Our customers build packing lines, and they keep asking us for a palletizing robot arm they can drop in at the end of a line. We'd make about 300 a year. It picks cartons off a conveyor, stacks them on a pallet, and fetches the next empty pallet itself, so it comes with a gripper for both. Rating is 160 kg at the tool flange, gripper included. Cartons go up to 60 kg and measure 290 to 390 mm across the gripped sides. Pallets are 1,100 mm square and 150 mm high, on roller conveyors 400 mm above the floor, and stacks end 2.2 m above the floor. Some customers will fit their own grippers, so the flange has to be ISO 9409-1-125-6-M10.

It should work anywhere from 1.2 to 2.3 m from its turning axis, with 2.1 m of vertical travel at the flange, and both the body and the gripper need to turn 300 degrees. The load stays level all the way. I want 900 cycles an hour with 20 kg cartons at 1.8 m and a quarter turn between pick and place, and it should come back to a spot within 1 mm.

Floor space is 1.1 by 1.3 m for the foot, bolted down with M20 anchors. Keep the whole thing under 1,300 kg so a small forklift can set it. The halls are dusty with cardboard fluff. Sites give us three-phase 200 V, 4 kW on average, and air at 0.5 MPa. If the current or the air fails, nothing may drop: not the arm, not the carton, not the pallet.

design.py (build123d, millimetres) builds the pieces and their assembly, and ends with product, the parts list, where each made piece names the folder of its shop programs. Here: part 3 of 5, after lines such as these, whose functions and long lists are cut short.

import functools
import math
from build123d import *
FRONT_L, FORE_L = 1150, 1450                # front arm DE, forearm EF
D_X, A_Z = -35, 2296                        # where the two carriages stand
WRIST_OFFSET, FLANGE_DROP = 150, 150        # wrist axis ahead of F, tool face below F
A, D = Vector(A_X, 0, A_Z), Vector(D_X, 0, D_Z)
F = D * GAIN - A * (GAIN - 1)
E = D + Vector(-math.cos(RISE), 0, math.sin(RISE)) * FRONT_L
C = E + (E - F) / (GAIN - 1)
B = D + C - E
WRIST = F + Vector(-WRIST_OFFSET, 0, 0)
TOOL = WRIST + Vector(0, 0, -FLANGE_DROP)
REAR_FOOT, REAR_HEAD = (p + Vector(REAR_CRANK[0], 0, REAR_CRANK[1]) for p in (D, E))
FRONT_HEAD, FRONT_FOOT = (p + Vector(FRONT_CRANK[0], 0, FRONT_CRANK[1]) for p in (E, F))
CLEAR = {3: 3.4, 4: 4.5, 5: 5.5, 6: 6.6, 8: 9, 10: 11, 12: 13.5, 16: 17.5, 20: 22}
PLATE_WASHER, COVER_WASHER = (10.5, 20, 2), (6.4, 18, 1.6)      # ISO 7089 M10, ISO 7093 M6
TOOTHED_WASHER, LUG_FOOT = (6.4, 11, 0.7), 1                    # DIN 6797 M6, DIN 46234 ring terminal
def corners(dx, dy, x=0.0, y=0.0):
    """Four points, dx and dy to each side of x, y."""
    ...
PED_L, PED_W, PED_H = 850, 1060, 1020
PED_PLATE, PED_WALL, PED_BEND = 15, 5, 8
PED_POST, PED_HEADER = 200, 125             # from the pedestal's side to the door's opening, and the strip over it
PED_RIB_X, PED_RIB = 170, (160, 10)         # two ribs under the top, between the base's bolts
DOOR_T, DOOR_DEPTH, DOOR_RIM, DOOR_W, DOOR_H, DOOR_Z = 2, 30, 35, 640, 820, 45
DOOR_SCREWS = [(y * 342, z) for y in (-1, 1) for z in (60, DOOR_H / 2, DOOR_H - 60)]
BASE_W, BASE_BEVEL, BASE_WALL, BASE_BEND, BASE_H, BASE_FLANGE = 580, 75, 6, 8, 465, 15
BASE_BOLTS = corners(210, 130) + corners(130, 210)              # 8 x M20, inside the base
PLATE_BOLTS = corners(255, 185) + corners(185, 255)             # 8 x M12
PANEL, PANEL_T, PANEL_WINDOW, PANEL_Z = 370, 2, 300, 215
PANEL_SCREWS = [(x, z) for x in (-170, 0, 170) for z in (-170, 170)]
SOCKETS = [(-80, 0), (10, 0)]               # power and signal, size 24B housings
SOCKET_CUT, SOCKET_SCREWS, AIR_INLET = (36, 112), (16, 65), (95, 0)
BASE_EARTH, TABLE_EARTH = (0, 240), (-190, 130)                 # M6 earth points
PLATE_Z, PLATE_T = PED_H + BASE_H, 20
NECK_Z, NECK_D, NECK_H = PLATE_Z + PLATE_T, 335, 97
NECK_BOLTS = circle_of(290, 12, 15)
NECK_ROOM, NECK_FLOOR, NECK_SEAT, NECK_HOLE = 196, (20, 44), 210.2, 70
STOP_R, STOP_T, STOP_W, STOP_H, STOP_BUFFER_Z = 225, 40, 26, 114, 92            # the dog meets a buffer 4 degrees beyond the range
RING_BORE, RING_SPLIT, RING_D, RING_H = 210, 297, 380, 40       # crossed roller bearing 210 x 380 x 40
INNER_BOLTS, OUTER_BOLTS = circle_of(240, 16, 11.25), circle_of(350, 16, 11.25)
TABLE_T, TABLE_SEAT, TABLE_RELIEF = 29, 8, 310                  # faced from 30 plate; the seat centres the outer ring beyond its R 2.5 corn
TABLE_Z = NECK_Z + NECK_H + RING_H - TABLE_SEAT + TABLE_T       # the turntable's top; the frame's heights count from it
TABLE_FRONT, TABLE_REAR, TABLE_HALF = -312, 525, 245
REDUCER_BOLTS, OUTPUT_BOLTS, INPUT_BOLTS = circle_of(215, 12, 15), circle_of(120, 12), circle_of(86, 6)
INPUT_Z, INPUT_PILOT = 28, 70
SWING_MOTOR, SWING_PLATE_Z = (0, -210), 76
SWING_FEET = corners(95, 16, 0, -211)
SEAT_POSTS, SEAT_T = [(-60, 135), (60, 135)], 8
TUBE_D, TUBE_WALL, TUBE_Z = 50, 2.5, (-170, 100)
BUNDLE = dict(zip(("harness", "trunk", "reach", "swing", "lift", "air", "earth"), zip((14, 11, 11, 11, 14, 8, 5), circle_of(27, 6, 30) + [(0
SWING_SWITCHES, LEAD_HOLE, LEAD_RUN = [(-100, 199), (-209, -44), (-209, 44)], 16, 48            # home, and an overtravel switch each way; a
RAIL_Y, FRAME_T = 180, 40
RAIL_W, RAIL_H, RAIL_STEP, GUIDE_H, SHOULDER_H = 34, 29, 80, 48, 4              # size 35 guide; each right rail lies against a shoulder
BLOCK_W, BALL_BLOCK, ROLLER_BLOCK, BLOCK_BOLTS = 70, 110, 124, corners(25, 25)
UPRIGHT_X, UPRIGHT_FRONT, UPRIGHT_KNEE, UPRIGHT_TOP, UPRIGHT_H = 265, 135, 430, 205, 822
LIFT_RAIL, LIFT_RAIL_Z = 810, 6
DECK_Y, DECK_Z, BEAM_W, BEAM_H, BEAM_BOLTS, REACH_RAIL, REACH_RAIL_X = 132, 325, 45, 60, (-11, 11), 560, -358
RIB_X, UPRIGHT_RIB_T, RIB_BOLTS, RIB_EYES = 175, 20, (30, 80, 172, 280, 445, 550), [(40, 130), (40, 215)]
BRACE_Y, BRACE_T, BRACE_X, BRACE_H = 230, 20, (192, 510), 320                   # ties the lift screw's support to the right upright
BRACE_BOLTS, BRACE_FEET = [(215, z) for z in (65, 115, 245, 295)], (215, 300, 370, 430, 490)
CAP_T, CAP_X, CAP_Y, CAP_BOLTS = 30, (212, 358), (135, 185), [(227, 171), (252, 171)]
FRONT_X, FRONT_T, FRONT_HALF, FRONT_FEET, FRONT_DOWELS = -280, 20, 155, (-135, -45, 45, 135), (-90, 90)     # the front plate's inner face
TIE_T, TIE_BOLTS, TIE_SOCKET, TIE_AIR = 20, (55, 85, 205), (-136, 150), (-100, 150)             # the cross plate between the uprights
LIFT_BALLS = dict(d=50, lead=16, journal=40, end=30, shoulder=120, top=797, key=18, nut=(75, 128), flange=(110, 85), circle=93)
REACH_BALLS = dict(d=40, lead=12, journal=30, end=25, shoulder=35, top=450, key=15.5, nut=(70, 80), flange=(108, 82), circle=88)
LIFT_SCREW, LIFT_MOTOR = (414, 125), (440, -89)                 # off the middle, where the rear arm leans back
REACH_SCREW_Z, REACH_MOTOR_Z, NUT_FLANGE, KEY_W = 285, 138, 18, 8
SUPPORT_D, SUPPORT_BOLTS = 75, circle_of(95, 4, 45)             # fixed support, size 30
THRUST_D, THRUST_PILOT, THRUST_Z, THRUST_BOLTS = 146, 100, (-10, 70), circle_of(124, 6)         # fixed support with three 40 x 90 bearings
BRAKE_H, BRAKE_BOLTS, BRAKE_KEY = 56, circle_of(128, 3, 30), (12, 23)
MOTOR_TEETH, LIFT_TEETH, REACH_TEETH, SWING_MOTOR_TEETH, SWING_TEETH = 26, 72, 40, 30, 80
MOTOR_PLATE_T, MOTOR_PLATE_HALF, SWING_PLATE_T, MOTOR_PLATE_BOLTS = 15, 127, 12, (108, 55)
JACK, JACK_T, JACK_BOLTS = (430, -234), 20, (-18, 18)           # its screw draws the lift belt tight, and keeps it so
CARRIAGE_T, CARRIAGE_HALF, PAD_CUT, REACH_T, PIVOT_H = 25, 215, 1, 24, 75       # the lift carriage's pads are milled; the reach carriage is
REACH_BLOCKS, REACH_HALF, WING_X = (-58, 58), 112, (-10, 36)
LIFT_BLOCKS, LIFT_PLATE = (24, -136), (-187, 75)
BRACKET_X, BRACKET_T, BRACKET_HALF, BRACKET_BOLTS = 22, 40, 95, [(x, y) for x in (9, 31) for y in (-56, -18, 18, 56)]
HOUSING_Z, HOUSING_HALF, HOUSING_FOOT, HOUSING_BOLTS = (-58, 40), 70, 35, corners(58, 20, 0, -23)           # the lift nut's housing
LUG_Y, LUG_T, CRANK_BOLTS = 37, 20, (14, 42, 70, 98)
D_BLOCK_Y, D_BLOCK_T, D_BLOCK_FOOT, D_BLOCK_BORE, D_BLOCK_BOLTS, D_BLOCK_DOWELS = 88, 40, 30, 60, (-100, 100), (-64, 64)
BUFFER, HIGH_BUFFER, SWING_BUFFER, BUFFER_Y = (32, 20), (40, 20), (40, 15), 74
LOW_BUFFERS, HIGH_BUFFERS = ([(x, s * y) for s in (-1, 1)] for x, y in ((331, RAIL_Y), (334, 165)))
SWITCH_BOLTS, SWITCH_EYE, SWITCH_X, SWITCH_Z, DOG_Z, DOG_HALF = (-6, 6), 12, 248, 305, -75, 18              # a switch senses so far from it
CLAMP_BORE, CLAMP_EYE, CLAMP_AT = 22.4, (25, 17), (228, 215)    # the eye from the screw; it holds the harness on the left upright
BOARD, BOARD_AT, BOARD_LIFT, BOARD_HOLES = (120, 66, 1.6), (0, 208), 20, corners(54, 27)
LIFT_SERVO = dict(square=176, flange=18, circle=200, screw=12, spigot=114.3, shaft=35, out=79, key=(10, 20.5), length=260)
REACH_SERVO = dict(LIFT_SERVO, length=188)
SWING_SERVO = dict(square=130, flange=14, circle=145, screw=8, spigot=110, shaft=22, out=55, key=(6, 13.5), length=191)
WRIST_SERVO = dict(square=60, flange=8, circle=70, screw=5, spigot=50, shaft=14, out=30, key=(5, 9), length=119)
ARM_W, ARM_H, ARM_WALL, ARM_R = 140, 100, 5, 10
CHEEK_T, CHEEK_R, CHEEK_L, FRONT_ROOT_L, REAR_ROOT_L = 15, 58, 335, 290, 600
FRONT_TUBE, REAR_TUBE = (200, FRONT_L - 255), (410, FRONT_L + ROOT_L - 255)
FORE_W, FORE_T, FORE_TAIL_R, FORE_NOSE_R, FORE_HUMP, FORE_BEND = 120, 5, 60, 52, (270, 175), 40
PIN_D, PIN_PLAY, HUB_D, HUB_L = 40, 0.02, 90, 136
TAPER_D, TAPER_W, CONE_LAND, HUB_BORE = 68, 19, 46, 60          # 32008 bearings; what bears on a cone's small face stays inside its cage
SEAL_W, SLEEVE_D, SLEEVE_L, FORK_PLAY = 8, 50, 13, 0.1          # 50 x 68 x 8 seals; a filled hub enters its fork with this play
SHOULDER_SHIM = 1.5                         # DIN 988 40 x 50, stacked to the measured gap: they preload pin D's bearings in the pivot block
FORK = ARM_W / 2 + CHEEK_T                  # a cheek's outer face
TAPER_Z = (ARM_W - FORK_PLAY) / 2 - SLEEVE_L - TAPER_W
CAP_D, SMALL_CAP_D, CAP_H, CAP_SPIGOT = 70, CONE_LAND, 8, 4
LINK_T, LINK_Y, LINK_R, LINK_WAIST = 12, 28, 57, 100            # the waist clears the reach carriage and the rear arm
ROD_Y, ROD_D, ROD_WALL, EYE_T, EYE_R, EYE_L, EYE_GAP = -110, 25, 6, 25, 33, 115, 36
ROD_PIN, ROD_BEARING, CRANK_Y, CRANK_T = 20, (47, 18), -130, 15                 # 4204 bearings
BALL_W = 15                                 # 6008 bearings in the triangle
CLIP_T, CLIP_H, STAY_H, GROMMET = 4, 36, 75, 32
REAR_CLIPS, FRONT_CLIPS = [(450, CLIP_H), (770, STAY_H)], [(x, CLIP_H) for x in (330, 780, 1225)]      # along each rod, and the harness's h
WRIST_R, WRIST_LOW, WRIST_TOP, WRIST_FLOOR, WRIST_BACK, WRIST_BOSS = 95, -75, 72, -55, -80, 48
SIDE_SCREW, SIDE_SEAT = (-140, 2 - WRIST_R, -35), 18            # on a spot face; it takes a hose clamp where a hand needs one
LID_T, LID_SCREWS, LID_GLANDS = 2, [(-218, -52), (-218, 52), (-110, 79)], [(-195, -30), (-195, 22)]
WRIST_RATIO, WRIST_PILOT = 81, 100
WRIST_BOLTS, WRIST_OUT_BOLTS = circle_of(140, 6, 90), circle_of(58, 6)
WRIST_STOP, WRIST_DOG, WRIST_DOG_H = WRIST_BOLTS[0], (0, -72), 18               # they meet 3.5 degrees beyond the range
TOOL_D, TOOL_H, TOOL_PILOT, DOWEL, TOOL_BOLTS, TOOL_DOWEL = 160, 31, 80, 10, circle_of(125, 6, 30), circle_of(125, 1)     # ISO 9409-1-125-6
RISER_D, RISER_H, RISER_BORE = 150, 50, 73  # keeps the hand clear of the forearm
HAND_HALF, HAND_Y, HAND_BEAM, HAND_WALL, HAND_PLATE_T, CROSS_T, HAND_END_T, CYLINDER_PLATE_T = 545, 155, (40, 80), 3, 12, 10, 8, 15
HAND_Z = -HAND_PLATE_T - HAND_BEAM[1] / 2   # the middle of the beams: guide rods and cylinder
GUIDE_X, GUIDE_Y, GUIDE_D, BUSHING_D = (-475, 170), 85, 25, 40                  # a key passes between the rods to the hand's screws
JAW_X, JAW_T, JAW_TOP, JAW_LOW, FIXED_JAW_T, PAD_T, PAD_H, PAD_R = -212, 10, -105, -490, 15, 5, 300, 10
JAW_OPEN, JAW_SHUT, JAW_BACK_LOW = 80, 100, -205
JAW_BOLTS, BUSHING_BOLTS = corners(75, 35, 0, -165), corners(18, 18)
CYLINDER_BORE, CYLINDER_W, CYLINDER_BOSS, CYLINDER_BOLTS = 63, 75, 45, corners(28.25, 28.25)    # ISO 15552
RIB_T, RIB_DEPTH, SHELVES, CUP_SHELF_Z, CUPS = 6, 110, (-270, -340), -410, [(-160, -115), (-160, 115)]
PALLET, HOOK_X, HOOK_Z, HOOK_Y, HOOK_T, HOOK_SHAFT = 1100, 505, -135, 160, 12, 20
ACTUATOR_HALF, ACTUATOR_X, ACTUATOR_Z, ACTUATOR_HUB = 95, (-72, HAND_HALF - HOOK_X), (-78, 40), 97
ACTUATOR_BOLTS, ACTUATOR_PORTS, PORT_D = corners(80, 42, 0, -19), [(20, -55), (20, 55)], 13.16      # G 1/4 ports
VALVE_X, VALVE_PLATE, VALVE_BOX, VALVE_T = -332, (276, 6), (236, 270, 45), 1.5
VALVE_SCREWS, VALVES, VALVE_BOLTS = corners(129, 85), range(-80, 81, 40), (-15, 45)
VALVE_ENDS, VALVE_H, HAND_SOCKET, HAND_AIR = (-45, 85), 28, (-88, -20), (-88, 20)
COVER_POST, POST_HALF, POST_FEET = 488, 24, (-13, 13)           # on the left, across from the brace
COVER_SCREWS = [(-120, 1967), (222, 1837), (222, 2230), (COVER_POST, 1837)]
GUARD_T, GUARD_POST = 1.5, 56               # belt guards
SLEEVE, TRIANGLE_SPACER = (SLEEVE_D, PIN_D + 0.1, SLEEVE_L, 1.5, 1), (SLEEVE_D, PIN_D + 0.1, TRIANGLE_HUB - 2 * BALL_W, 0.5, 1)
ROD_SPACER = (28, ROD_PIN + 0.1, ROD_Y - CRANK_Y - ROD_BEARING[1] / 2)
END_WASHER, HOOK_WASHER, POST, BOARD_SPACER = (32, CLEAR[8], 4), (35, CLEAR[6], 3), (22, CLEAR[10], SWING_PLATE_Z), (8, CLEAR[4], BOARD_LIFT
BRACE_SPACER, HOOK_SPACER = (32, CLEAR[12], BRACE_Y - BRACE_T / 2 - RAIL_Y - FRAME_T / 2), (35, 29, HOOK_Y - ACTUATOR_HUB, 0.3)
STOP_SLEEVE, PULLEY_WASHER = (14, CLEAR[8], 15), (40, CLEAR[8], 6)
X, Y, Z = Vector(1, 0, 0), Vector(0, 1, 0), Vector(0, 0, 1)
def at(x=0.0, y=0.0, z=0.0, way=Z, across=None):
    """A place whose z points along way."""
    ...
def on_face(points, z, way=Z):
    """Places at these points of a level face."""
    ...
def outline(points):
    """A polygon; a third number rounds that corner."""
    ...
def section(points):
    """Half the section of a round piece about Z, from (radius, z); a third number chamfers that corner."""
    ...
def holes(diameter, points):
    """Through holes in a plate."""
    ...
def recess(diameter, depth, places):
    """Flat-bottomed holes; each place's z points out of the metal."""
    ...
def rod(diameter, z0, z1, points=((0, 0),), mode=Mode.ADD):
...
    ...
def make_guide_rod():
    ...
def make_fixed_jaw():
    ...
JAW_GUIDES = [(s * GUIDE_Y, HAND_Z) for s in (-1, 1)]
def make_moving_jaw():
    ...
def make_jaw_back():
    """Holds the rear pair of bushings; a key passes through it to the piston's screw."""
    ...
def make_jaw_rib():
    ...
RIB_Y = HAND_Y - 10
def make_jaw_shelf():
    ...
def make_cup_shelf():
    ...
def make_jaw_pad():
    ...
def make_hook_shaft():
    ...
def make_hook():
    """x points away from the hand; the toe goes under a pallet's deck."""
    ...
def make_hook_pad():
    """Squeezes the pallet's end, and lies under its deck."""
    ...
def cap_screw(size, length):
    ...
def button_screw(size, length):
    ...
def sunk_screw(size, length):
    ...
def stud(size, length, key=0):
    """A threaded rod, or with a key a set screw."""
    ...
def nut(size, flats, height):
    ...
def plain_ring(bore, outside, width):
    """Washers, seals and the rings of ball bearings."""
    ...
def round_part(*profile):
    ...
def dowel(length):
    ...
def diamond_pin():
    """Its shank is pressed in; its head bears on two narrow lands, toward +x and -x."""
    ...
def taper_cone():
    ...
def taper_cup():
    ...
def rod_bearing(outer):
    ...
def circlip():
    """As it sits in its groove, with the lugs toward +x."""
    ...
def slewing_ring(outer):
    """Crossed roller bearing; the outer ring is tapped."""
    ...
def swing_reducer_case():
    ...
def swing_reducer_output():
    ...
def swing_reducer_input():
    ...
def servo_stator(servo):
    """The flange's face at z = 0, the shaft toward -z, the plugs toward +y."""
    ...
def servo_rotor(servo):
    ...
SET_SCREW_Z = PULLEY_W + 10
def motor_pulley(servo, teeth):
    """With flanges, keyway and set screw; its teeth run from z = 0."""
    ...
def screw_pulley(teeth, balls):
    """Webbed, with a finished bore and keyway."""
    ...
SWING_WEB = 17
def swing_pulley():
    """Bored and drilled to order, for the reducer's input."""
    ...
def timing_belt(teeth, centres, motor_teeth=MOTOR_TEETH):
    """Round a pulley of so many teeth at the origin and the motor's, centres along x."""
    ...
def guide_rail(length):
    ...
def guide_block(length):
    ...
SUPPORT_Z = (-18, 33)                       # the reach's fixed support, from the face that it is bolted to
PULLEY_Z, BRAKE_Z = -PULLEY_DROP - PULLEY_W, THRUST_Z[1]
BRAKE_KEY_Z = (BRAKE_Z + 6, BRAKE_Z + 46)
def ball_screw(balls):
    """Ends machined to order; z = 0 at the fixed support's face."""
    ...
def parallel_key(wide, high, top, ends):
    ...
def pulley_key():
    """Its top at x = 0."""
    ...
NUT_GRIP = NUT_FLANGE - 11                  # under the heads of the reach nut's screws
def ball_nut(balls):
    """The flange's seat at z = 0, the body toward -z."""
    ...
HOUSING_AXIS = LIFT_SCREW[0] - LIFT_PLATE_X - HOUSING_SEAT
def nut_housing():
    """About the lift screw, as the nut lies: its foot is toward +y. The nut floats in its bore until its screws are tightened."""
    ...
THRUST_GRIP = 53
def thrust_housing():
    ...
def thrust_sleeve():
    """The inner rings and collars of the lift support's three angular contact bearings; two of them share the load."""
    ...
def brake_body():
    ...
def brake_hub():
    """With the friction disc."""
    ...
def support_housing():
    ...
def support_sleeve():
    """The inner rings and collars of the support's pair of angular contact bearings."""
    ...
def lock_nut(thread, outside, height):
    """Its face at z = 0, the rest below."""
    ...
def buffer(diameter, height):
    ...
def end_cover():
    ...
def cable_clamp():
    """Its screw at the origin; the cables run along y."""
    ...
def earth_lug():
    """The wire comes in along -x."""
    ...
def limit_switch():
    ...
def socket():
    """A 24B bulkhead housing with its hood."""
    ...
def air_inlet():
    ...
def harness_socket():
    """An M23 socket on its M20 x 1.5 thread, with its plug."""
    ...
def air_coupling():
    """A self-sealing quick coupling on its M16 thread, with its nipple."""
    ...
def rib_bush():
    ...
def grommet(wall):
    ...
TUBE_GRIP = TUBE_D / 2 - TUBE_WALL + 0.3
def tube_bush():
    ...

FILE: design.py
def tube_gland():
    """Grips the cables at the tube's head, so that they twist below it."""
    with BuildPart() as part:
        revolve(section([(0, -20), (TUBE_GRIP, -20, 0.5), (TUBE_GRIP, 0), (TUBE_D / 2, 0), (TUBE_D / 2, 3, 1), (0, 3)]), Axis.Z)
        for diameter, place in BUNDLE.values():
            holes(diameter, [place])
    return part.part


WRIST_CASE, WRIST_OUT = WRIST_LOW - 15, TOOL_H - 3 - FLANGE_DROP


def wrist_reducer_case():
    with BuildPart() as part:
        revolve(section([(25, WRIST_FLOOR), (WRIST_PILOT / 2 - 0.02, WRIST_FLOOR, 1), (WRIST_PILOT / 2 - 0.02, WRIST_LOW), (80, WRIST_LOW), (80, WRIST_CASE, 1), (60, WRIST_CASE), (60, WRIST_OUT + 6, 1),
                         (WRIST_PILOT / 2 + 0.03, WRIST_OUT + 6), (WRIST_PILOT / 2 + 0.03, WRIST_CASE), (15.05, WRIST_CASE), (15.05, WRIST_FLOOR - 7.95), (11, WRIST_FLOOR - 7.95), (11, WRIST_FLOOR - 4), (25, WRIST_FLOOR - 4)]), Axis.Z)
        holes(CLEAR[8], WRIST_BOLTS)
        recess(5, 11, on_face(motor_bolts(WRIST_SERVO), WRIST_FLOOR))
    return part.part


def wrist_reducer_output():
    with BuildPart() as part:
        revolve(section([(0, WRIST_OUT), (WRIST_PILOT / 2 - 0.02, WRIST_OUT, 0.5), (WRIST_PILOT / 2 - 0.02, WRIST_CASE - 0.05), (15.05, WRIST_CASE - 0.05), (15.05, WRIST_CASE - 12.05), (0, WRIST_CASE - 12.05)]), Axis.Z)
        recess(8, 16, on_face(WRIST_OUT_BOLTS, WRIST_OUT, -Z))
    return part.part


def wrist_reducer_input():
    wide, top = WRIST_SERVO["key"]
    with BuildPart() as part:
        rod(30, WRIST_CASE - 12, WRIST_FLOOR - 8)
        rod(WRIST_SERVO["shaft"] + 0.02, WRIST_FLOOR - 32, WRIST_FLOOR, mode=Mode.SUBTRACT)
        block((0, top + 0.3), (-wide / 2 - 0.01, wide / 2 + 0.01), (WRIST_FLOOR - 32, WRIST_FLOOR), Mode.SUBTRACT)
    return part.part


CYLINDER_L, PISTON_Z = 121 + JAW_OPEN + JAW_SHUT, 45 + JAW_OPEN
CYLINDER_PORTS = (18, CYLINDER_L - 18)


def cylinder_barrel():
    """ISO 15552; its front face at z = 0, the rod toward -z, the ports toward +y."""
    with BuildPart() as part:
        extrude(rectangle(CYLINDER_W, CYLINDER_W, 7), CYLINDER_L)
        rod(CYLINDER_BOSS, -8, 0)
        rod(20.1, -8, 50, mode=Mode.SUBTRACT)
        rod(CYLINDER_BORE + 0.1, PISTON_Z - JAW_OPEN, PISTON_Z + JAW_SHUT + 30, mode=Mode.SUBTRACT)
        recess(8, 18, on_face(CYLINDER_BOLTS, 0, -Z))
        recess(PORT_D, 11, [at(0, CYLINDER_W / 2, z, Y) for z in CYLINDER_PORTS])
    return part.part


ROD_TIP = JAW_X - GUIDE_X[1] - CYLINDER_PLATE_T


def cylinder_piston():
    with BuildPart() as part:
        rod(CYLINDER_BORE, PISTON_Z, PISTON_Z + 30)
        rod(20, ROD_TIP, PISTON_Z)
        recess(12, 24, [at(z=ROD_TIP, way=-Z)])
    return part.part


def linear_bushing():
    """A ball bushing with a square flange, and a pilot under it."""
    with BuildPart() as part:
        extrude(rectangle(48, 48, 6), 8)
        rod(BUSHING_D, -12, 47)
        holes(GUIDE_D + 0.06, [(0, 0)])
        holes(CLEAR[5], BUSHING_BOLTS)
    return part.part


def actuator_case():
    """A vane actuator with a hollow shaft, about z; its foot lies toward +x, its ports toward +y."""
    (back, foot), (low, top) = ACTUATOR_X, ACTUATOR_Z
    with BuildPart() as part:
        extrude(outline([(foot, low), (foot, top), (back, top, 25), (back, low, 45)]), ACTUATOR_HALF, both=True)
        holes(40.1, [(0, 0)])
        rod(52.1, -70.05, 70.05, mode=Mode.SUBTRACT)
        recess(8, 13, [at(foot, y, z, X) for z, y in ACTUATOR_BOLTS])
        recess(PORT_D, 11, [at(x, top, z, Y) for x, z in ACTUATOR_PORTS])
    return part.part


def actuator_rotor():
    with BuildPart() as part:
        rod(40, -ACTUATOR_HUB, ACTUATOR_HUB)
        rod(52, -70, 70)
        Box(HOOK_SHAFT + 0.1, HOOK_SHAFT + 0.1, 2 * ACTUATOR_HUB, mode=Mode.SUBTRACT)
    return part.part


def suction_cup():
    """Bellows cup, 80 across, on its sprung M16 stem; z = 0 under the shelf."""
    return round_part((3, 35), (8, 35), (8, 0), (13, 0), (13, -10), (6, -10), (6, -68), (30, -72), (38, -82), (28, -91), (40, -108), (36, -108), (3, -90))


def valve():
    with BuildPart() as part:
        block(VALVE_ENDS, (-13, 13), (0, VALVE_H))
        holes(CLEAR[4], [(x, 0) for x in VALVE_BOLTS])
    return part.part


# ================================================================ places
def side_on(y, origin=Vector()):
    """For what lies in x and height: its z runs from y toward the viewer."""
    return at(origin.X, y, origin.Z, -Y)


def across_at(x, z=TABLE_Z):
    """For what lies in y and height: its z runs from x toward the rear."""
    return at(x, 0, z, X)


def link(start, end, y=0.0):
    """For a link's pieces: x from pivot to pivot, z across the robot."""
    return at(start.X, y, start.Z, Y, (end - start).normalized())


def pivot(point, y, side=1):
    """On a pivot's axis, y from the middle toward that side and facing out."""
    return at(point.X, y * side, point.Z, Y * side)


def on(place, points, z, way=Z):
    """Places on a face of a placed piece."""
    return [place * spot for spot in on_face(points, z, way)]


def turned_over(place):
    return place * Rot(180, 0, 0)


COPIES = {}


def fit(name, body, piece, *places):
    """Copies of a piece at these places, noted with the body that carries them."""
    COPIES.setdefault(name, []).extend((body, place) for place in places)
    return [place * piece for place in places]


def named(name, *numbers):
    return [f"{name}-{k}" for k in numbers or range(1, len(COPIES[name]) + 1)]


if __name__ == "__main__":
    table, flange, hand, wrist, sides = at(z=TABLE_Z), at(*TOOL), at(*(TOOL - Z * RISER_H)), at(*F), (-1, 1)
    around = [Rot(0, 0, 0), Rot(0, 0, 180)]
    doors = [turn * at(PED_L / 2, 0, DOOR_Z, Z, -Y) for turn in around]
    near_panel, far_panel = (turn * at(0, -BASE_W / 2, PED_H + BASE_FLANGE + PANEL_Z, -Y) for turn in around)
    ring = at(z=NECK_Z + NECK_H)
    stop_block = across_at(STOP_R, NECK_Z)
    front_plate, cross_plate = across_at(FRONT_X), across_at(UPRIGHT_FRONT)
    upright_at, beam_at = ([side_on(s * y, Z * TABLE_Z) for s in sides] for y in (RAIL_Y, DECK_Y))
    frame_face, brace = RAIL_Y + FRAME_T / 2, side_on(BRACE_Y, Z * TABLE_Z)
    ribs = [at(RIB_X, s * frame_face, TABLE_Z, X * s, Y * s) for s in sides]
    caps = at(z=TABLE_Z + UPRIGHT_H)
    board = table * Pos(*BOARD_AT, BOARD_LIFT)
    seat, swing_plate = table * Pos(0, 0, SWING_PLATE_Z), table * Pos(*SWING_MOTOR, SWING_PLATE_Z)

    # the three belt drives: each motor by its flange, each screw by its fixed support
    swing_motor = swing_plate * Pos(0, 0, SWING_PLATE_T) * Rot(0, 0, 90)
    lift_plate, reach_plate = table * Pos(*LIFT_MOTOR) * Rot(0, 0, 90), front_plate * Pos(0, REACH_MOTOR_Z)
    lift_motor, reach_motor = lift_plate * Pos(0, 0, MOTOR_PLATE_T) * Rot(0, 0, 90), reach_plate * Pos(0, 0, MOTOR_PLATE_T) * Rot(0, 0, -90)
    lift_screw, reach_screw = table * Pos(*LIFT_SCREW), front_plate * Pos(0, REACH_SCREW_Z)
    screws = [("lift screw", lift_screw, LIFT_BALLS), ("reach screw", reach_screw, REACH_BALLS)]
    swing_teeth = swing_motor * Pos(0, 0, INPUT_Z - SWING_PLATE_Z - SWING_PLATE_T)
    lift_teeth, reach_teeth = (motor * Pos(0, 0, PULLEY_Z - MOTOR_PLATE_T) for motor in (lift_motor, reach_motor))
    lift_belt = Vector(LIFT_MOTOR) - Vector(LIFT_SCREW)
    housing = at(*LIFT_SCREW, A_Z, Z, Y)
    lift_nut = housing * Pos(0, 0, HOUSING_Z[1])
    bracket = across_at(D_X + BRACKET_X, TABLE_Z + REACH_SCREW_Z)
    reach_nut = turned_over(bracket)

    reach_rails = [table * Pos(REACH_RAIL_X, s * DECK_Y, DECK_Z) for s in sides]
    lift_rails = [at(UPRIGHT_X, s * RAIL_Y, TABLE_Z + LIFT_RAIL_Z, X, Z) for s in (-1, 1)]
    reach_carriage, lift_carriage = at(D_X, 0, TABLE_Z + REACH_PLATE_Z), across_at(LIFT_PLATE_X, A_Z)
    dog = side_on(-CARRIAGE_HALF, Vector(LIFT_PLATE_X + HOUSING_SEAT / 2, 0, A_Z + DOG_Z))
    switches = ([at(x, BEAM_W / 2 - DECK_Y, TABLE_Z + SWITCH_Z, Y) for x in REACH_SWITCHES]
                + [at(SWITCH_X, -frame_face, TABLE_Z + z, -Y) for z in LIFT_SWITCHES] + [at(x, y, TABLE_Z - TABLE_T, -Z, -Y) for x, y in SWING_SWITCHES])
    clamp = at(CLAMP_AT[0], -TIE_HALF, TABLE_Z + CLAMP_AT[1], Y)
    turret_socket, turret_air = on(cross_plate, [TIE_SOCKET, TIE_AIR], TIE_T)
    earths = [("base", at(*BASE_EARTH, PED_H + BASE_FLANGE, Z, -X)), ("turret", table * Pos(*TABLE_EARTH))]

    lift_guard, reach_guard = table * Pos(0, 0, -TABLE_T - GUARD_POST - GUARD_T), front_plate * Pos(0, 0, -FRONT_T - GUARD_POST - GUARD_T)
    table_edge = side_on(-TABLE_HALF, Z * TABLE_Z)
    cover_points = [Vector(x, 0, z) for x, z in COVER_SCREWS]

    front, rear, fore, short = link(D, E), link(A, C), link(C, F), link(D, B)
    cheek_y = ARM_W / 2 + CHEEK_T / 2
    hubs = [(A, "lift carriage", "rear arm"), (B, "short link", "rear arm"), (C, "forearm", "rear arm"), (D, "short link", "front arm"), (E, "forearm", "front arm"), (F, "forearm", "wrist")]
    rear_rod, front_rod = link(REAR_FOOT, REAR_HEAD, ROD_Y), link(FRONT_HEAD, FRONT_FOOT, ROD_Y)
    rods = [("rear rod", rear_rod, FRONT_L), ("front rod", front_rod, FORE_L)]
    eyes = [(body, place) for body, start, length in rods for place in (start, start * Pos(length, 0) * Rot(0, 0, 180))]
    clips = [(body, place, *clip) for (body, place, _), row in zip(rods, (REAR_CLIPS, FRONT_CLIPS)) for clip in row]
    # rod pins, each from its head: the body that carries it, its pivot, and the way it points
    rod_pins = [("reach carriage", REAR_FOOT, -1), ("triangle", REAR_HEAD, -1), ("triangle", FRONT_HEAD, -1), ("wrist", FRONT_FOOT, 1)]
    rod_pins = [(body, at(p.X, ROD_Y - s * ROD_BEARING[1] / 2, p.Z, Y * s)) for body, p, s in rod_pins]
    wrist_axis = at(*WRIST)
    wrist_motor, lid = wrist_axis * Pos(0, 0, WRIST_FLOOR) * Rot(0, 0, 90), wrist * Pos(0, 0, WRIST_TOP)

    hand_axis = hand * Pos(0, 0, HAND_Z)
    cylinder, jaw = hand_axis * at(GUIDE_X[1] + CYLINDER_PLATE_T, way=X), hand * at(JAW_X, way=X)
    fixed_jaw = hand * at(GUIDE_X[1], way=X)
    hook_ends = [("rear hook", hand), ("front hook", hand * Rot(0, 0, 180))]
    hooks = [(body, end * at(HOOK_X, 0, HOOK_Z, -Y)) for body, end in hook_ends]
    jaw_back = jaw * Pos(0, 0, -JAW_T - RIB_DEPTH)
    bushings = on(jaw, JAW_GUIDES, 0) + on(jaw_back, JAW_GUIDES, -JAW_T, -Z)
    ports = [cylinder * at(0, CYLINDER_W / 2, z, Y) for z in CYLINDER_PORTS] + [place * at(x, ACTUATOR_Z[1], z, Y) for _, place in hooks for x, z in ACTUATOR_PORTS]
    valve_plate = hand * Pos(VALVE_X, 0, -HAND_PLATE_T)
    valve_top = valve_plate * Pos(0, 0, VALVE_PLATE[1])
    hand_socket, hand_air = on(valve_top, [HAND_SOCKET, HAND_AIR], VALVE_BOX[2])
    cup_shelf = hand * Pos(JAW_X - JAW_T, 0, CUP_SHELF_Z)

    hub, sleeve, spacer = make_hub(), make_ring(*SLEEVE), make_cone_spacer()
    top_cheek, tube_end, cap, small_cap = make_cheek(CHEEK_L), make_tube_end(), make_cap(CAP_D), make_cap(SMALL_CAP_D)
    pin, eye, rod_pin, rod_spacer = make_pin(PIN_L), make_rod_eye(), make_rod_pin(), make_ring(*ROD_SPACER)
    end_washer, pulley_washer, large_pulley = make_ring(*END_WASHER), make_pulley_washer(), motor_pulley(LIFT_SERVO, MOTOR_TEETH)
    hook, hook_shaft, hook_washer, pad = make_hook(), make_hook_shaft(), make_ring(*HOOK_WASHER), make_jaw_pad()
    low_clip, rod_stud, hook_pad, hook_spacer = make_clip(CLIP_H), make_rod_stud(), make_hook_pad(), make_ring(*HOOK_SPACER)

    assembly = Compound(children=[
        *fit("Pedestal foot", "base", make_pedestal_foot(), at()),  # Pedestal foot
        *fit("Pedestal shell", "base", make_pedestal_shell(), *[turn * Pos(0, 0, PED_PLATE) for turn in around]),  # Pedestal shell
        *fit("Pedestal header", "base", make_pedestal_header(), *[turn * at(PED_L / 2 - PED_WALL, 0, PED_H - PED_PLATE - PED_HEADER / 2, X) for turn in around]),  # Pedestal header
        *fit("Pedestal rib", "base", make_pedestal_rib(), *[across_at(s * PED_RIB_X, PED_H - PED_PLATE) for s in sides]),  # Pedestal rib
        *fit("Pedestal top", "base", make_pedestal_top(), at(z=PED_H - PED_PLATE)),  # Pedestal top
        *fit("Pedestal door", "base", make_pedestal_door(), *doors),  # Pedestal door
        *fit("Door screw", "base", button_screw(5, 8), *[door * at(x, DOOR_T, z, Y) for door in doors for x, z in DOOR_SCREWS]),  # Door screw
        *fit("Base foot", "base", make_base_foot(), at(z=PED_H)),  # Base foot
        *fit("Base shell", "base", make_base_shell(), *[turn * Pos(0, 0, PED_H + BASE_FLANGE) for turn in around]),  # Base shell
        *fit("Base top", "base", make_base_top(), at(z=PLATE_Z - BASE_FLANGE)),  # Base top
        *fit("Base bolt", "base", cap_screw(20, 55), *on_face(BASE_BOLTS, PED_H + BASE_FLANGE)),  # Base bolt
        *fit("Base nut", "base", nut(20, 30, 18), *on_face(BASE_BOLTS, PED_H - PED_PLATE, -Z)),  # Base nut
        *fit("Base panel", "base", make_base_panel(), near_panel),  # Base panel
        *fit("Socket panel", "base", make_socket_panel(), far_panel),  # Socket panel
        *fit("Panel screw", "base", button_screw(6, 10), *on(near_panel, PANEL_SCREWS, PANEL_T), *on(far_panel, PANEL_SCREWS, 2 * PANEL_T)),  # Panel screw
        *fit("Socket", "base", socket(), *on(far_panel, SOCKETS, 2 * PANEL_T)),  # Socket
        *fit("Socket screw", "base", cap_screw(4, 8), *on(far_panel, [p for s in SOCKETS for p in corners(*SOCKET_SCREWS, *s)], 2 * PANEL_T + 4)),  # Socket screw
        *fit("Air inlet", "base", air_inlet(), *on(far_panel, [AIR_INLET], 2 * PANEL_T)),  # Air inlet
        *fit("Air inlet nut", "base", nut(16, 24, 8), *on(far_panel, [AIR_INLET], 0, -Z)),  # Air inlet nut
        *fit("Base plate", "base", make_base_plate(), at(z=PLATE_Z)),  # Base plate
        *fit("Plate screw", "base", cap_screw(12, 35), *on_face(PLATE_BOLTS, NECK_Z)),  # Plate screw
        *fit("Stop block", "base", make_stop_block(), stop_block),  # Stop block
        *fit("Swing buffer", "base", buffer(*SWING_BUFFER), *[stop_block * at(s * STOP_W / 2, STOP_BUFFER_Z, 0, X * s) for s in sides]),  # Swing buffer
        *fit("Neck", "base", make_neck(), at(z=NECK_Z)),  # Neck
        *fit("Neck screw", "base", cap_screw(12, 40), *on_face(NECK_BOLTS, PLATE_Z, -Z)),  # Neck screw
        *fit("Swing bearing inner", "base", slewing_ring(False), ring),  # Swing bearing inner
        *fit("Swing bearing outer", "turret", slewing_ring(True), ring),  # Swing bearing outer
        *fit("Inner ring screw", "base", cap_screw(12, 45), *on(ring, INNER_BOLTS, RING_H - 13)),  # Inner ring screw
        *fit("Outer ring screw", "turret", cap_screw(12, 45), *on(table, OUTER_BOLTS, 0)),  # Outer ring screw

        *fit("Turntable", "turret", make_turntable(), table),  # Turntable
        *fit("Swing dog", "turret", make_swing_dog(), table * Pos(-STOP_R, 0)),  # Swing dog
        *fit("Frame dowel", "turret", dowel(2 * DOWEL_IN), *on(table, UPRIGHT_PINS[::2] + FRONT_PINS[:1], -DOWEL_IN)),  # Frame dowel
        *fit("Diamond pin", "turret", diamond_pin(), *[table * at(x, y, 0, Z, Y) for x, y in UPRIGHT_PINS[1::2]], *on(table, FRONT_PINS[1:], 0)),  # Diamond pin
        *fit("Left upright", "turret", make_upright(-1), upright_at[0]),  # Left upright
        *fit("Right upright", "turret", make_upright(1), upright_at[1]),  # Right upright
        *fit("Upright screw", "turret", cap_screw(16, 40), *on(table, UPRIGHT_SCREWS, 17 - TABLE_T, -Z)),  # Upright screw
        *fit("Upright rib", "turret", make_upright_rib(), *ribs),  # Upright rib
        *fit("Rib screw", "turret", cap_screw(10, 45), *[rib * at(11 - FRAME_T, z, 0, -X) for rib in ribs for z in RIB_BOLTS]),  # Rib screw
        *fit("Rib bush", "turret", rib_bush(), *on(ribs[0], RIB_EYES, UPRIGHT_RIB_T / 2)),  # Rib bush
        *fit("Brace", "turret", make_brace(), brace),  # Brace
        *fit("Brace spacer", "turret", make_ring(*BRACE_SPACER), *on(brace, BRACE_BOLTS, BRACE_T / 2)),  # Brace spacer
        *fit("Brace screw", "turret", cap_screw(12, 60), *on(brace, BRACE_BOLTS, -BRACE_T / 2, -Z)),  # Brace screw
        *fit("Front plate", "turret", make_front_plate(), front_plate),  # Front plate
        *fit("Cover post", "turret", make_cover_post(), side_on(-BRACE_Y, Vector(COVER_POST, 0, TABLE_Z))),  # Cover post
        *fit("Foot screw", "turret", cap_screw(10, 35), *on(table, FOOT_SCREWS, 11 - TABLE_T, -Z)),  # Foot screw
        *fit("Cross plate", "turret", make_cross_plate(), cross_plate),  # Cross plate
        *fit("Cross plate screw", "turret", cap_screw(10, 55), *[cross_plate * at(s * frame_face, z, TIE_T / 2, X * s) for s in sides for z in TIE_BOLTS]),  # Cross plate screw
        *fit("Left deck beam", "turret", make_deck_beam(-1), beam_at[0]),  # Left deck beam
        *fit("Right deck beam", "turret", make_deck_beam(1), beam_at[1]),  # Right deck beam
        *fit("Beam screw", "turret", cap_screw(10, 65), *on(table, [(x, s * DECK_Y + y) for s in sides for x in BEAM_ENDS for y in BEAM_BOLTS], DECK_Z - 11)),  # Beam screw

        *fit("Swing reducer case", "turret", swing_reducer_case(), table),  # Swing reducer case
        *fit("Swing reducer output", "base", swing_reducer_output(), table),  # Swing reducer output
        *fit("Swing reducer input", "swing input", swing_reducer_input(), table),  # Swing reducer input
        *fit("Reducer screw", "turret", cap_screw(10, 30), *on(table, REDUCER_BOLTS, 15)),  # Reducer screw
        *fit("Reducer shim", "base", make_reducer_shim(), at(z=NECK_Z + NECK_FLOOR[1])),  # Reducer shim
        *fit("Output screw", "base", cap_screw(12, 45), *on_face(OUTPUT_BOLTS, NECK_Z + NECK_FLOOR[0], -Z)),  # Output screw
        *fit("Swing pulley", "swing input", swing_pulley(), table * Pos(0, 0, INPUT_Z)),  # Swing pulley
        *fit("Swing pulley screw", "swing input", cap_screw(6, 25), *on(table, INPUT_BOLTS, INPUT_Z + SWING_WEB)),  # Swing pulley screw
        *fit("Post", "turret", make_ring(*POST), *on(table, SWING_FEET + SEAT_POSTS, 0)),  # Post
        *fit("Swing motor plate", "turret", make_swing_plate(), swing_plate),  # Swing motor plate
        *fit("Swing plate washer", "turret", plain_ring(*PLATE_WASHER), *on(seat, SWING_FEET, SWING_PLATE_T)),  # Swing plate washer
        *fit("Post screw", "turret", cap_screw(10, 110), *on(seat, SWING_FEET, SWING_PLATE_T + PLATE_WASHER[2])),  # Post screw
        *fit("Seat screw", "turret", cap_screw(10, 100), *on(seat, SEAT_POSTS, SEAT_T)),  # Seat screw
        *fit("Seat plate", "turret", make_seat_plate(), seat),  # Seat plate
        *fit("Cable tube", "turret", make_cable_tube(), table),  # Cable tube
        *fit("Tube bush", "turret", tube_bush(), table * at(z=TUBE_Z[0], way=-Z)),  # Tube bush
        *fit("Tube gland", "turret", tube_gland(), table * at(z=TUBE_Z[1])),  # Tube gland
        *fit("Swing stator", "turret", servo_stator(SWING_SERVO), swing_motor),  # Swing stator
        *fit("Swing rotor", "swing rotor", servo_rotor(SWING_SERVO), swing_motor),  # Swing rotor
        *fit("Swing motor screw", "turret", cap_screw(8, 25), *on(swing_motor, motor_bolts(SWING_SERVO), SWING_SERVO["flange"])),  # Swing motor screw
        *fit("Swing motor pulley", "swing rotor", motor_pulley(SWING_SERVO, SWING_MOTOR_TEETH), swing_teeth),  # Swing motor pulley
        *fit("Swing set screw", "swing rotor", stud(8, 16, 4), swing_teeth * at(SWING_SERVO["key"][1] + 16, 0, SET_SCREW_Z, X)),  # Swing set screw
        *fit("Swing belt", "turret", timing_belt(SWING_TEETH, -SWING_MOTOR[1], SWING_MOTOR_TEETH), table * at(z=INPUT_Z, across=-Y)),  # Swing belt

        *fit("Lift motor plate", "turret", make_motor_plate(0), lift_plate),  # Lift motor plate
        *fit("Reach motor plate", "turret", make_motor_plate(90), reach_plate),  # Reach motor plate
        *fit("Plate washer", "turret", plain_ring(*PLATE_WASHER), *[p for plate in (lift_plate, reach_plate) for p in on(plate, corners(*MOTOR_PLATE_BOLTS), MOTOR_PLATE_T)]),  # Plate washer
        *fit("Motor plate screw", "turret", cap_screw(10, 30), *[p for plate in (lift_plate, reach_plate) for p in on(plate, corners(*MOTOR_PLATE_BOLTS), MOTOR_PLATE_T + PLATE_WASHER[2])]),  # Motor plate screw
        *fit("Jack block", "turret", make_jack_block(), table * Pos(*JACK)),  # Jack block
        *fit("Jack block screw", "turret", cap_screw(8, 35), *on(table, JACK_SCREWS, JACK_T)),  # Jack block screw
        *fit("Jack screw", "turret", cap_screw(8, 40), table * at(JACK[0], JACK[1] - JACK_T / 2, MOTOR_PLATE_T / 2, -Y)),  # Jack screw
        *fit("Jack nut", "turret", nut(8, 13, 4), table * at(JACK[0], JACK[1] + JACK_T / 2, MOTOR_PLATE_T / 2, Y)),  # Jack nut
        *fit("Lift stator", "turret", servo_stator(LIFT_SERVO), lift_motor),  # Lift stator
        *fit("Lift rotor", "lift rotor", servo_rotor(LIFT_SERVO), lift_motor),  # Lift rotor
        *fit("Reach stator", "turret", servo_stator(REACH_SERVO), reach_motor),  # Reach stator
        *fit("Reach rotor", "reach rotor", servo_rotor(REACH_SERVO), reach_motor),  # Reach rotor
        *fit("Motor screw", "turret", cap_screw(12, 30), *[p for motor in (lift_motor, reach_motor) for p in on(motor, motor_bolts(LIFT_SERVO), LIFT_SERVO["flange"])]),  # Motor screw
        *fit("Motor pulley", "lift rotor", large_pulley, lift_teeth),  # Motor pulley
        *fit("Motor pulley", "reach rotor", large_pulley, reach_teeth),  # Motor pulley
        *[c for body, teeth in (("lift rotor", lift_teeth), ("reach rotor", reach_teeth)) for c in fit("Pulley set screw", body, stud(8, 10, 4), teeth * at(LIFT_SERVO["key"][1] + 10, 0, SET_SCREW_Z, X))],  # Pulley set screw
        *fit("Lift support housing", "turret", thrust_housing(), lift_screw),  # Lift support housing
        *fit("Lift support sleeve", "lift screw", thrust_sleeve(), lift_screw),  # Lift support sleeve
        *fit("Lift support screw", "turret", cap_screw(10, 70), *on(lift_screw, THRUST_BOLTS, THRUST_GRIP)),  # Lift support screw
        *fit("Screw brake", "turret", brake_body(), lift_screw),  # Screw brake
        *fit("Screw brake hub", "lift screw", brake_hub(), lift_screw),  # Screw brake hub
        *fit("Brake screw", "turret", cap_screw(8, 70), *on(lift_screw, BRAKE_BOLTS, BRAKE_Z + BRAKE_H)),  # Brake screw
        *fit("Brake key", "lift screw", parallel_key(BRAKE_KEY[0], 8, BRAKE_KEY[1], BRAKE_KEY_Z), lift_screw),  # Brake key
        *fit("Support housing", "turret", support_housing(), reach_screw),  # Support housing
        *fit("Support sleeve", "reach screw", support_sleeve(), reach_screw),  # Support sleeve
        *fit("Support screw", "turret", cap_screw(10, 30), *on(reach_screw, SUPPORT_BOLTS, 15)),  # Support screw
        *fit("Lift screw", "lift screw", ball_screw(LIFT_BALLS), lift_screw),  # Lift screw
        *fit("Reach screw", "reach screw", ball_screw(REACH_BALLS), reach_screw),  # Reach screw
        *fit("Lift lock nut", "lift screw", lock_nut(LIFT_BALLS["journal"], 58, 18), lift_screw * Pos(0, 0, THRUST_Z[0] - 2)),  # Lift lock nut
        *fit("Lock nut", "reach screw", lock_nut(REACH_BALLS["journal"], 45, 9), reach_screw * Pos(0, 0, SUPPORT_Z[0] - 2)),  # Lock nut
        *[c for body, screw, balls in screws for c in fit("Pulley key", body, pulley_key(), screw * Pos(balls["key"], 0))],  # Pulley key
        *fit("Lift pulley", "lift screw", screw_pulley(LIFT_TEETH, LIFT_BALLS), lift_screw * Pos(0, 0, PULLEY_Z)),  # Lift pulley
        *fit("Reach pulley", "reach screw", screw_pulley(REACH_TEETH, REACH_BALLS), reach_screw * Pos(0, 0, PULLEY_Z)),  # Reach pulley
        *[c for body, screw, _ in screws for c in fit("Pulley washer", body, pulley_washer, screw * at(z=PULLEY_Z, way=-Z))],  # Pulley washer
        *[c for body, screw, _ in screws for c in fit("Pulley screw", body, sunk_screw(8, 20), screw * at(z=PULLEY_Z - PULLEY_WASHER[2], way=-Z))],  # Pulley screw
        *fit("Lift belt", "turret", timing_belt(LIFT_TEETH, lift_belt.length), at(*LIFT_SCREW, TABLE_Z + PULLEY_Z, Z, lift_belt)),  # Lift belt
        *fit("Reach belt", "turret", timing_belt(REACH_TEETH, REACH_SCREW_Z - REACH_MOTOR_Z), reach_screw * at(z=PULLEY_Z, across=-Y)),  # Reach belt
        *fit("Upright cap", "turret", make_upright_cap(), caps),  # Upright cap
        *fit("Head plate", "turret", make_head_plate(), caps),  # Head plate
        *fit("Upright cap screw", "turret", cap_screw(12, 40), *on(caps, [(x, s * y) for s in sides for x, y in CAP_BOLTS], CAP_T - 13)),  # Upright cap screw
        *fit("Buffer post", "turret", make_buffer_post(), *on(reach_screw, [(s * BUFFER_Y, 0) for s in sides], 0)),  # Buffer post
        *fit("Buffer post screw", "turret", cap_screw(8, 35), *on(reach_screw, [(s * BUFFER_Y, 0) for s in sides], -FRONT_T, -Z)),  # Buffer post screw
        *fit("Low buffer", "turret", buffer(*BUFFER), *on(table, LOW_BUFFERS, 0)),  # Low buffer
        *fit("High buffer", "turret", buffer(*HIGH_BUFFER), *on(caps, HIGH_BUFFERS, 0, -Z)),  # High buffer
        *fit("Outer buffer", "turret", buffer(*BUFFER), *on(reach_screw, [(s * BUFFER_Y, 0) for s in sides], BUFFER_POST)),  # Outer buffer
        *fit("Inner buffer", "turret", buffer(*BUFFER), *[at(UPRIGHT_FRONT, s * INNER_BUFFER[0], TABLE_Z + INNER_BUFFER[1], -X) for s in sides]),  # Inner buffer
        *fit("Limit switch", "turret", limit_switch(), *switches),  # Limit switch
        *fit("Switch screw", "turret", cap_screw(4, 16), *[p for switch in switches for p in on(switch, [(x, 0) for x in SWITCH_BOLTS], 8)]),  # Switch screw
        *fit("Board spacer", "turret", make_ring(*BOARD_SPACER), *on(board, BOARD_HOLES, -BOARD_LIFT)),  # Board spacer
        *fit("Junction board", "turret", make_board(), board),  # Junction board
        *fit("Board screw", "turret", cap_screw(4, 30), *on(board, BOARD_HOLES, BOARD[2])),  # Board screw
        *fit("Cable clamp", "turret", cable_clamp(), clamp),  # Cable clamp
        *fit("Clamp screw", "turret", button_screw(6, 16), clamp * Pos(0, 0, 4)),  # Clamp screw
        *fit("Harness socket", "turret", harness_socket(), turret_socket),  # Harness socket
        *fit("Air coupling", "turret", air_coupling(), turret_air),  # Air coupling
        *[c for body, place in earths for c in fit("Earth washer", body, plain_ring(*TOOTHED_WASHER), place)],  # Earth washer
        *[c for body, place in earths for c in fit("Earth lug", body, earth_lug(), place * Pos(0, 0, TOOTHED_WASHER[2]))],  # Earth lug
        *[c for body, place in earths for c in fit("Earth screw", body, cap_screw(6, 12), place * Pos(0, 0, TOOTHED_WASHER[2] + LUG_FOOT))],  # Earth screw

        *fit("Reach rail", "turret", guide_rail(REACH_RAIL), *reach_rails),  # Reach rail
        *fit("Lift rail", "turret", guide_rail(LIFT_RAIL), *lift_rails),  # Lift rail
        *fit("Rail screw", "turret", cap_screw(8, 30), *[rail * Pos(x, 0, RAIL_H - 12) for rails, length in ((reach_rails, REACH_RAIL), (lift_rails, LIFT_RAIL)) for rail in rails for x in rail_holes(length)]),  # Rail screw
        *fit("Reach block", "reach carriage", guide_block(BALL_BLOCK), *[rail * Pos(D_X + x - REACH_RAIL_X, 0) for x in REACH_BLOCKS for rail in reach_rails]),  # Reach block
        *fit("Lift block", "lift carriage", guide_block(ROLLER_BLOCK), *[rail * Pos(A_Z + z - TABLE_Z - LIFT_RAIL_Z, 0) for z in LIFT_BLOCKS for rail in lift_rails]),  # Lift block
        *fit("Reach carriage", "reach carriage", make_reach_carriage(), reach_carriage),  # Reach carriage
        *fit("Reach block screw", "reach carriage", cap_screw(8, 25), *on(reach_carriage, REACH_BOLTS, REACH_T - 9)),  # Reach block screw
        *fit("Nut bracket", "reach carriage", make_nut_bracket(), bracket),  # Nut bracket
        *fit("Nut bracket screw", "reach carriage", cap_screw(8, 40), *on(reach_carriage, shifted(BRACKET_BOLTS, BRACKET_X, 0), REACH_T)),  # Nut bracket screw
        *fit("Reach nut", "reach carriage", ball_nut(REACH_BALLS), reach_nut),  # Reach nut
        *fit("Reach nut screw", "reach carriage", cap_screw(10, 25), *on(reach_nut, nut_bolts(REACH_BALLS), NUT_GRIP)),  # Reach nut screw
        *fit("Pivot block", "reach carriage", make_pivot_block(), pivot(D, D_BLOCK_Y, -1), pivot(D, D_BLOCK_Y) * Rot(0, 0, 180)),  # Pivot block
        *fit("Pivot block screw", "reach carriage", cap_screw(12, 50), *on(reach_carriage, D_BLOCK_SCREWS, REACH_T + D_BLOCK_FOOT)),  # Pivot block screw
        *fit("Block dowel", "reach carriage", dowel(40), *on(reach_carriage, D_BLOCK_PINS[:2], REACH_T - 20)),  # Block dowel
        *fit("Diamond pin", "reach carriage", diamond_pin(), *[reach_carriage * at(x, y, REACH_T, Z, Y) for x, y in D_BLOCK_PINS[2:]]),  # Diamond pin
        *fit("End cover", "reach carriage", end_cover(), *[pivot(D, D_BLOCK_Y + D_BLOCK_T, s) for s in sides]),  # End cover
        *fit("Rod bracket", "reach carriage", make_rod_bracket(), side_on(CRANK_Y, D)),  # Rod bracket
        *fit("Rod bracket screw", "reach carriage", cap_screw(8, 30), *on(reach_carriage, CRANK_SCREWS, 9, -Z)),  # Rod bracket screw
        *fit("Lift carriage", "lift carriage", make_lift_carriage(), lift_carriage),  # Lift carriage
        *fit("Lift block screw", "lift carriage", cap_screw(8, 25), *on(lift_carriage, LIFT_BOLTS, LIFT_GRIP)),  # Lift block screw

        *fit("Lift lug", "lift carriage", make_lift_lug(), side_on(-LUG_Y, A), side_on(LUG_Y + LUG_T, A)),  # Lift lug
        *fit("Nut housing", "lift carriage", nut_housing(), housing),  # Nut housing
        *fit("Nut housing screw", "lift carriage", cap_screw(12, 55), *[housing * at(x, HOUSING_AXIS - HOUSING_FOOT, z, -Y) for x, z in HOUSING_BOLTS]),  # Nut housing screw
        *fit("Lift nut", "lift carriage", ball_nut(LIFT_BALLS), lift_nut),  # Lift nut
        *fit("Lift nut screw", "lift carriage", cap_screw(10, 35), *on(lift_nut, nut_bolts(LIFT_BALLS), NUT_FLANGE)),  # Lift nut screw
        *fit("Switch dog", "lift carriage", make_switch_dog(), dog),  # Switch dog
        *fit("Dog screw", "lift carriage", cap_screw(5, 12), *on(dog, [(0, -10), (0, 10)], 3)),  # Dog screw

        *fit("Front arm tube", "front arm", make_arm_tube(FRONT_TUBE), front),  # Front arm tube
        *fit("Front arm cheek", "front arm", make_cheek(FRONT_ROOT_L), *[front * Pos(0, 0, s * cheek_y) for s in sides]),  # Front arm cheek
        *fit("Rear arm tube", "rear arm", make_arm_tube(REAR_TUBE), rear),  # Rear arm tube
        *fit("Rear arm cheek", "rear arm", make_rear_cheek(), *[rear * Pos(0, 0, s * cheek_y) for s in sides]),  # Rear arm cheek
        *fit("Top cheek", "front arm", top_cheek, *[link(E, D, s * cheek_y) for s in sides]),  # Top cheek
        *fit("Top cheek", "rear arm", top_cheek, *[link(C, A, s * cheek_y) for s in sides]),  # Top cheek
        *fit("Tube end", "front arm", tube_end, front * at(FRONT_TUBE[0], way=X), front * at(FRONT_TUBE[1], way=-X)),  # Tube end
        *fit("Tube end", "rear arm", tube_end, rear * at(REAR_TUBE[0], way=X), rear * at(REAR_TUBE[1], way=-X)),  # Tube end
        *fit("Forearm side", "forearm", make_forearm_side(), *[fore * Pos(0, 0, s * (FORE_W - FORE_T) / 2) for s in sides]),  # Forearm side
        *fit("Forearm back", "forearm", make_forearm_back(), fore),  # Forearm back
        *fit("Forearm belly", "forearm", make_forearm_belly(), fore),  # Forearm belly
        *fit("Link plate", "short link", make_link_plate(), *[short * Pos(0, 0, s * (LINK_Y + LINK_T / 2)) for s in sides]),  # Link plate
        *[c for p, body, _ in hubs for c in fit("Hub", body, hub, pivot(p, 0))],  # Hub
        *[c for p, body, _ in hubs for c in fit("Bearing cup", body, taper_cup(), *[pivot(p, TAPER_Z, s) for s in sides])],  # Bearing cup
        *fit("Bearing cup", "reach carriage", taper_cup(), *[turned_over(pivot(D, D_REACH, s)) for s in sides]),  # Bearing cup
        *[c for p, _, body in hubs for c in fit("Bearing cone", body, taper_cone(), *[pivot(p, TAPER_Z, s) for s in sides])],  # Bearing cone
        *fit("Bearing cone", "front arm", taper_cone(), *[turned_over(pivot(D, D_REACH, s)) for s in sides]),  # Bearing cone
        *[c for p, body, _ in hubs for c in fit("Pivot seal", body, plain_ring(SLEEVE_D, TAPER_D, SEAL_W), *[pivot(p, HUB_L / 2 - SEAL_W - 1, s) for s in sides])],  # Pivot seal
        *fit("Pivot seal", "reach carriage", plain_ring(SLEEVE_D, TAPER_D, SEAL_W), *[pivot(D, D_BLOCK_Y + 1, s) for s in sides]),  # Pivot seal
        *[c for p, _, body in hubs for c in fit("Seal sleeve", body, sleeve, *[pivot(p, TAPER_Z + TAPER_W, s) for s in sides])],  # Seal sleeve
        *fit("Seal sleeve", "front arm", sleeve, *[pivot(D, FORK + SHOULDER_SHIM, s) for s in sides], pivot(E, FORK, -1)),  # Seal sleeve
        *fit("Shoulder shim", "front arm", plain_ring(PIN_D, SLEEVE_D, SHOULDER_SHIM), *[pivot(D, FORK, s) for s in sides]),  # Shoulder shim
        *[c for p, _, body in hubs for c in fit("Cone spacer", body, spacer, pivot(p, 0))],  # Cone spacer
        *fit("Pivot pin", "rear arm", pin, *[pivot(p, -PIN_L / 2) for p in (A, B, C)]),  # Pivot pin
        *fit("Pivot pin", "wrist", pin, pivot(F, -PIN_L / 2)),  # Pivot pin
        *fit("Shoulder pin", "front arm", make_pin(D_PIN_L), pivot(D, -D_PIN_L / 2)),  # Shoulder pin
        *fit("Elbow pin", "front arm", make_pin(E_PIN_L), pivot(E, -pin_ends(E_REACH))),  # Elbow pin
        *fit("Pivot cap", "rear arm", cap, *[pivot(p, FORK, s) for p in (A, B, C) for s in sides]),  # Pivot cap
        *fit("Pivot cap", "front arm", cap, pivot(E, E_REACH, -1), pivot(E, FORK)),  # Pivot cap
        *fit("Small cap", "front arm", small_cap, *[pivot(D, D_REACH, s) for s in sides]),  # Small cap
        *fit("Small cap", "wrist", small_cap, *[pivot(F, FORK, s) for s in sides]),  # Small cap
        *[c for name in ("Pivot cap", "Small cap") for body, place in COPIES[name] for c in fit("Pin screw", body, sunk_screw(12, 35), place * Pos(0, 0, CAP_H))],  # Pin screw

        *fit("Triangle", "triangle", make_triangle(), side_on(CRANK_Y, E)),  # Triangle
        *fit("Triangle hub", "triangle", make_triangle_hub(), pivot(E, FORK + SLEEVE_L, -1)),  # Triangle hub
        *fit("Triangle bearing outer", "triangle", plain_ring(52.1, TAPER_D, BALL_W), *[pivot(E, y, -1) for y in (FORK + SLEEVE_L, E_REACH - BALL_W)]),  # Triangle bearing outer
        *fit("Triangle bearing inner", "front arm", plain_ring(PIN_D, 52, BALL_W), *[pivot(E, y, -1) for y in (FORK + SLEEVE_L, E_REACH - BALL_W)]),  # Triangle bearing inner
        *fit("Triangle spacer", "front arm", make_ring(*TRIANGLE_SPACER), pivot(E, FORK + SLEEVE_L + BALL_W, -1)),  # Triangle spacer
        *fit("Rear rod", "rear rod", make_rod(FRONT_L), rear_rod * at(way=X)),  # Rear rod
        *fit("Front rod", "front rod", make_rod(FORE_L), front_rod * at(way=X)),  # Front rod
        *fit("Harness clip", "rear rod", low_clip, rear_rod * at(REAR_CLIPS[0][0], way=X, across=-Z)),  # Harness clip
        *fit("Harness clip", "front rod", low_clip, *[front_rod * at(x, way=X, across=-Z) for x, _ in FRONT_CLIPS]),  # Harness clip
        *fit("Harness stay", "rear rod", make_clip(STAY_H), rear_rod * at(REAR_CLIPS[1][0], way=X, across=-Z)),  # Harness stay
        *[c for body, place, x, high in clips for c in fit("Clip grommet", body, grommet(CLIP_T), place * at(x - CLIP_T / 2, high, way=X))],  # Clip grommet
        *[c for body, place in eyes for c in fit("Rod eye", body, eye, place)],  # Rod eye
        *[c for body, place in eyes for c in fit("Rod stud", body, rod_stud, place * at(EYE_L + EYE_GAP / 2, way=-X))],  # Rod stud
        *[c for body, place in eyes for c in fit("Eye nut", body, nut(12, 18, 6), place * at(EYE_L, way=X))],  # Eye nut
        *[c for body, place in eyes for c in fit("Rod nut", body, nut(16, 24, 8), place * at(EYE_L + EYE_GAP, way=-X))],  # Rod nut
        *[c for body, place in eyes for c in fit("Rod bearing outer", body, rod_bearing(True), place * Pos(0, 0, -ROD_BEARING[1] / 2))],  # Rod bearing outer
        *[c for body, place in eyes for c in fit("Eye circlip", body, circlip(), place * Pos(0, 0, ROD_BEARING[1] / 2))],  # Eye circlip
        *[c for body, place in rod_pins for c in fit("Rod bearing inner", body, rod_bearing(False), place)],  # Rod bearing inner
        *[c for body, place in rod_pins for c in fit("Rod pin", body, rod_pin, place)],  # Rod pin
        *[c for body, place in rod_pins for c in fit("Rod spacer", body, rod_spacer, place * Pos(0, 0, ROD_BEARING[1]))],  # Rod spacer
        *[c for body, place in rod_pins for c in fit("End washer", body, end_washer, place * Pos(0, 0, ROD_STACK))],  # End washer
        *[c for body, place in rod_pins for c in fit("End screw", body, cap_screw(8, 20), place * Pos(0, 0, ROD_STACK + END_WASHER[2]))],  # End screw

        *fit("Wrist bracket", "wrist", make_wrist_bracket(), wrist),  # Wrist bracket
        *fit("Wrist reducer case", "wrist", wrist_reducer_case(), wrist_axis),  # Wrist reducer case
        *fit("Wrist reducer input", "wrist rotor", wrist_reducer_input(), wrist_axis * Rot(0, 0, 90)),  # Wrist reducer input
        *fit("Wrist reducer output", "hand", wrist_reducer_output(), wrist_axis),  # Wrist reducer output
        *fit("Wrist reducer screw", "wrist", cap_screw(8, 30), *on(wrist_axis, WRIST_BOLTS[1:], WRIST_CASE, -Z)),  # Wrist reducer screw
        *fit("Wrist stop", "wrist", make_ring(*STOP_SLEEVE), *on(wrist_axis, [WRIST_STOP], WRIST_CASE, -Z)),  # Wrist stop
        *fit("Wrist stop screw", "wrist", cap_screw(8, 45), *on(wrist_axis, [WRIST_STOP], WRIST_CASE - STOP_SLEEVE[2], -Z)),  # Wrist stop screw
        *fit("Wrist side screw", "wrist", button_screw(8, 12), wrist * at(*SIDE_SCREW, -Y)),  # Wrist side screw
        *fit("Wrist stator", "wrist", servo_stator(WRIST_SERVO), wrist_motor),  # Wrist stator
        *fit("Wrist rotor", "wrist rotor", servo_rotor(WRIST_SERVO), wrist_motor),  # Wrist rotor
        *fit("Wrist motor screw", "wrist", cap_screw(5, 16), *on(wrist_motor, motor_bolts(WRIST_SERVO), WRIST_SERVO["flange"])),  # Wrist motor screw
        *fit("Wrist lid", "wrist", make_wrist_lid(), lid),  # Wrist lid
        *fit("Lid screw", "wrist", button_screw(5, 12), *on(lid, LID_SCREWS, LID_T)),  # Lid screw
        *fit("Lid grommet", "wrist", grommet(LID_T), *on(lid, LID_GLANDS, 0)),  # Lid grommet
        *fit("Tool flange", "hand", make_tool_flange(), flange),  # Tool flange
        *fit("Wrist dog", "hand", buffer(STOP_SLEEVE[0], WRIST_DOG_H), *on(flange, [WRIST_DOG], TOOL_H)),  # Wrist dog
        *fit("Flange screw", "hand", cap_screw(8, 30), *on(flange, WRIST_OUT_BOLTS, 10, -Z)),  # Flange screw
        *fit("Flange dowel", "hand", dowel(24), *on(flange, TOOL_DOWEL, -10), *on(hand, TOOL_DOWEL, -10)),  # Flange dowel
        *fit("Hand riser", "hand", make_hand_riser(), hand),  # Hand riser

        *fit("Hand plate", "hand", make_hand_plate(), hand),  # Hand plate
        *fit("Hand screw", "hand", cap_screw(10, 75), *on(hand, TOOL_BOLTS, -HAND_PLATE_T, -Z)),  # Hand screw
        *fit("Hand beam", "hand", make_hand_beam(), *[hand_axis * Pos(0, s * (HAND_Y - HAND_BEAM[0] / 2)) for s in sides]),  # Hand beam
        *fit("Hand end", "hand", make_hand_end(), *[end * at(HAND_HALF, way=X) for _, end in hook_ends]),  # Hand end
        *fit("Guide plate", "hand", make_guide_plate(), hand_axis * at(GUIDE_X[0] - CROSS_T, way=X)),  # Guide plate
        *fit("Cylinder plate", "hand", make_cylinder_plate(), hand_axis * at(GUIDE_X[1], way=X)),  # Cylinder plate
        *fit("Guide rod", "hand", make_guide_rod(), *[hand_axis * at(0, s * GUIDE_Y, 0, X) for s in sides]),  # Guide rod
        *fit("Guide rod screw", "hand", cap_screw(10, 30), *[hand_axis * at(x + way * t, s * GUIDE_Y, 0, X * way) for x, way, t in zip(GUIDE_X, sides, (CROSS_T, CYLINDER_PLATE_T)) for s in sides]),  # Guide rod screw
        *fit("Clamp cylinder", "hand", cylinder_barrel(), cylinder),  # Clamp cylinder
        *fit("Clamp piston", "jaw", cylinder_piston(), cylinder),  # Clamp piston
        *fit("Cylinder screw", "hand", cap_screw(8, 30), *on(cylinder, CYLINDER_BOLTS, -CYLINDER_PLATE_T, -Z)),  # Cylinder screw
        *fit("Fixed jaw", "hand", make_fixed_jaw(), fixed_jaw),  # Fixed jaw
        *fit("Jaw screw", "hand", cap_screw(10, 30), *on(fixed_jaw, JAW_BOLTS, CYLINDER_PLATE_T)),  # Jaw screw
        *fit("Moving jaw", "jaw", make_moving_jaw(), jaw),  # Moving jaw
        *fit("Jaw back", "jaw", make_jaw_back(), jaw_back),  # Jaw back
        *fit("Jaw rib", "jaw", make_jaw_rib(), *[hand * at(JAW_X - JAW_T, s * RIB_Y, 0, -Y) for s in sides]),  # Jaw rib
        *fit("Jaw shelf", "jaw", make_jaw_shelf(), *[hand * Pos(JAW_X - JAW_T, 0, z) for z in SHELVES]),  # Jaw shelf
        *fit("Cup shelf", "jaw", make_cup_shelf(), cup_shelf),  # Cup shelf
        *fit("Suction cup", "jaw", suction_cup(), *on(cup_shelf, CUPS, -RIB_T / 2)),  # Suction cup
        *fit("Cup nut", "jaw", nut(16, 24, 8), *on(cup_shelf, CUPS, RIB_T / 2)),  # Cup nut
        *fit("Jaw pad", "hand", pad, fixed_jaw * at(0, JAW_LOW + 5 + PAD_H / 2, -FIXED_JAW_T - PAD_T)),  # Jaw pad
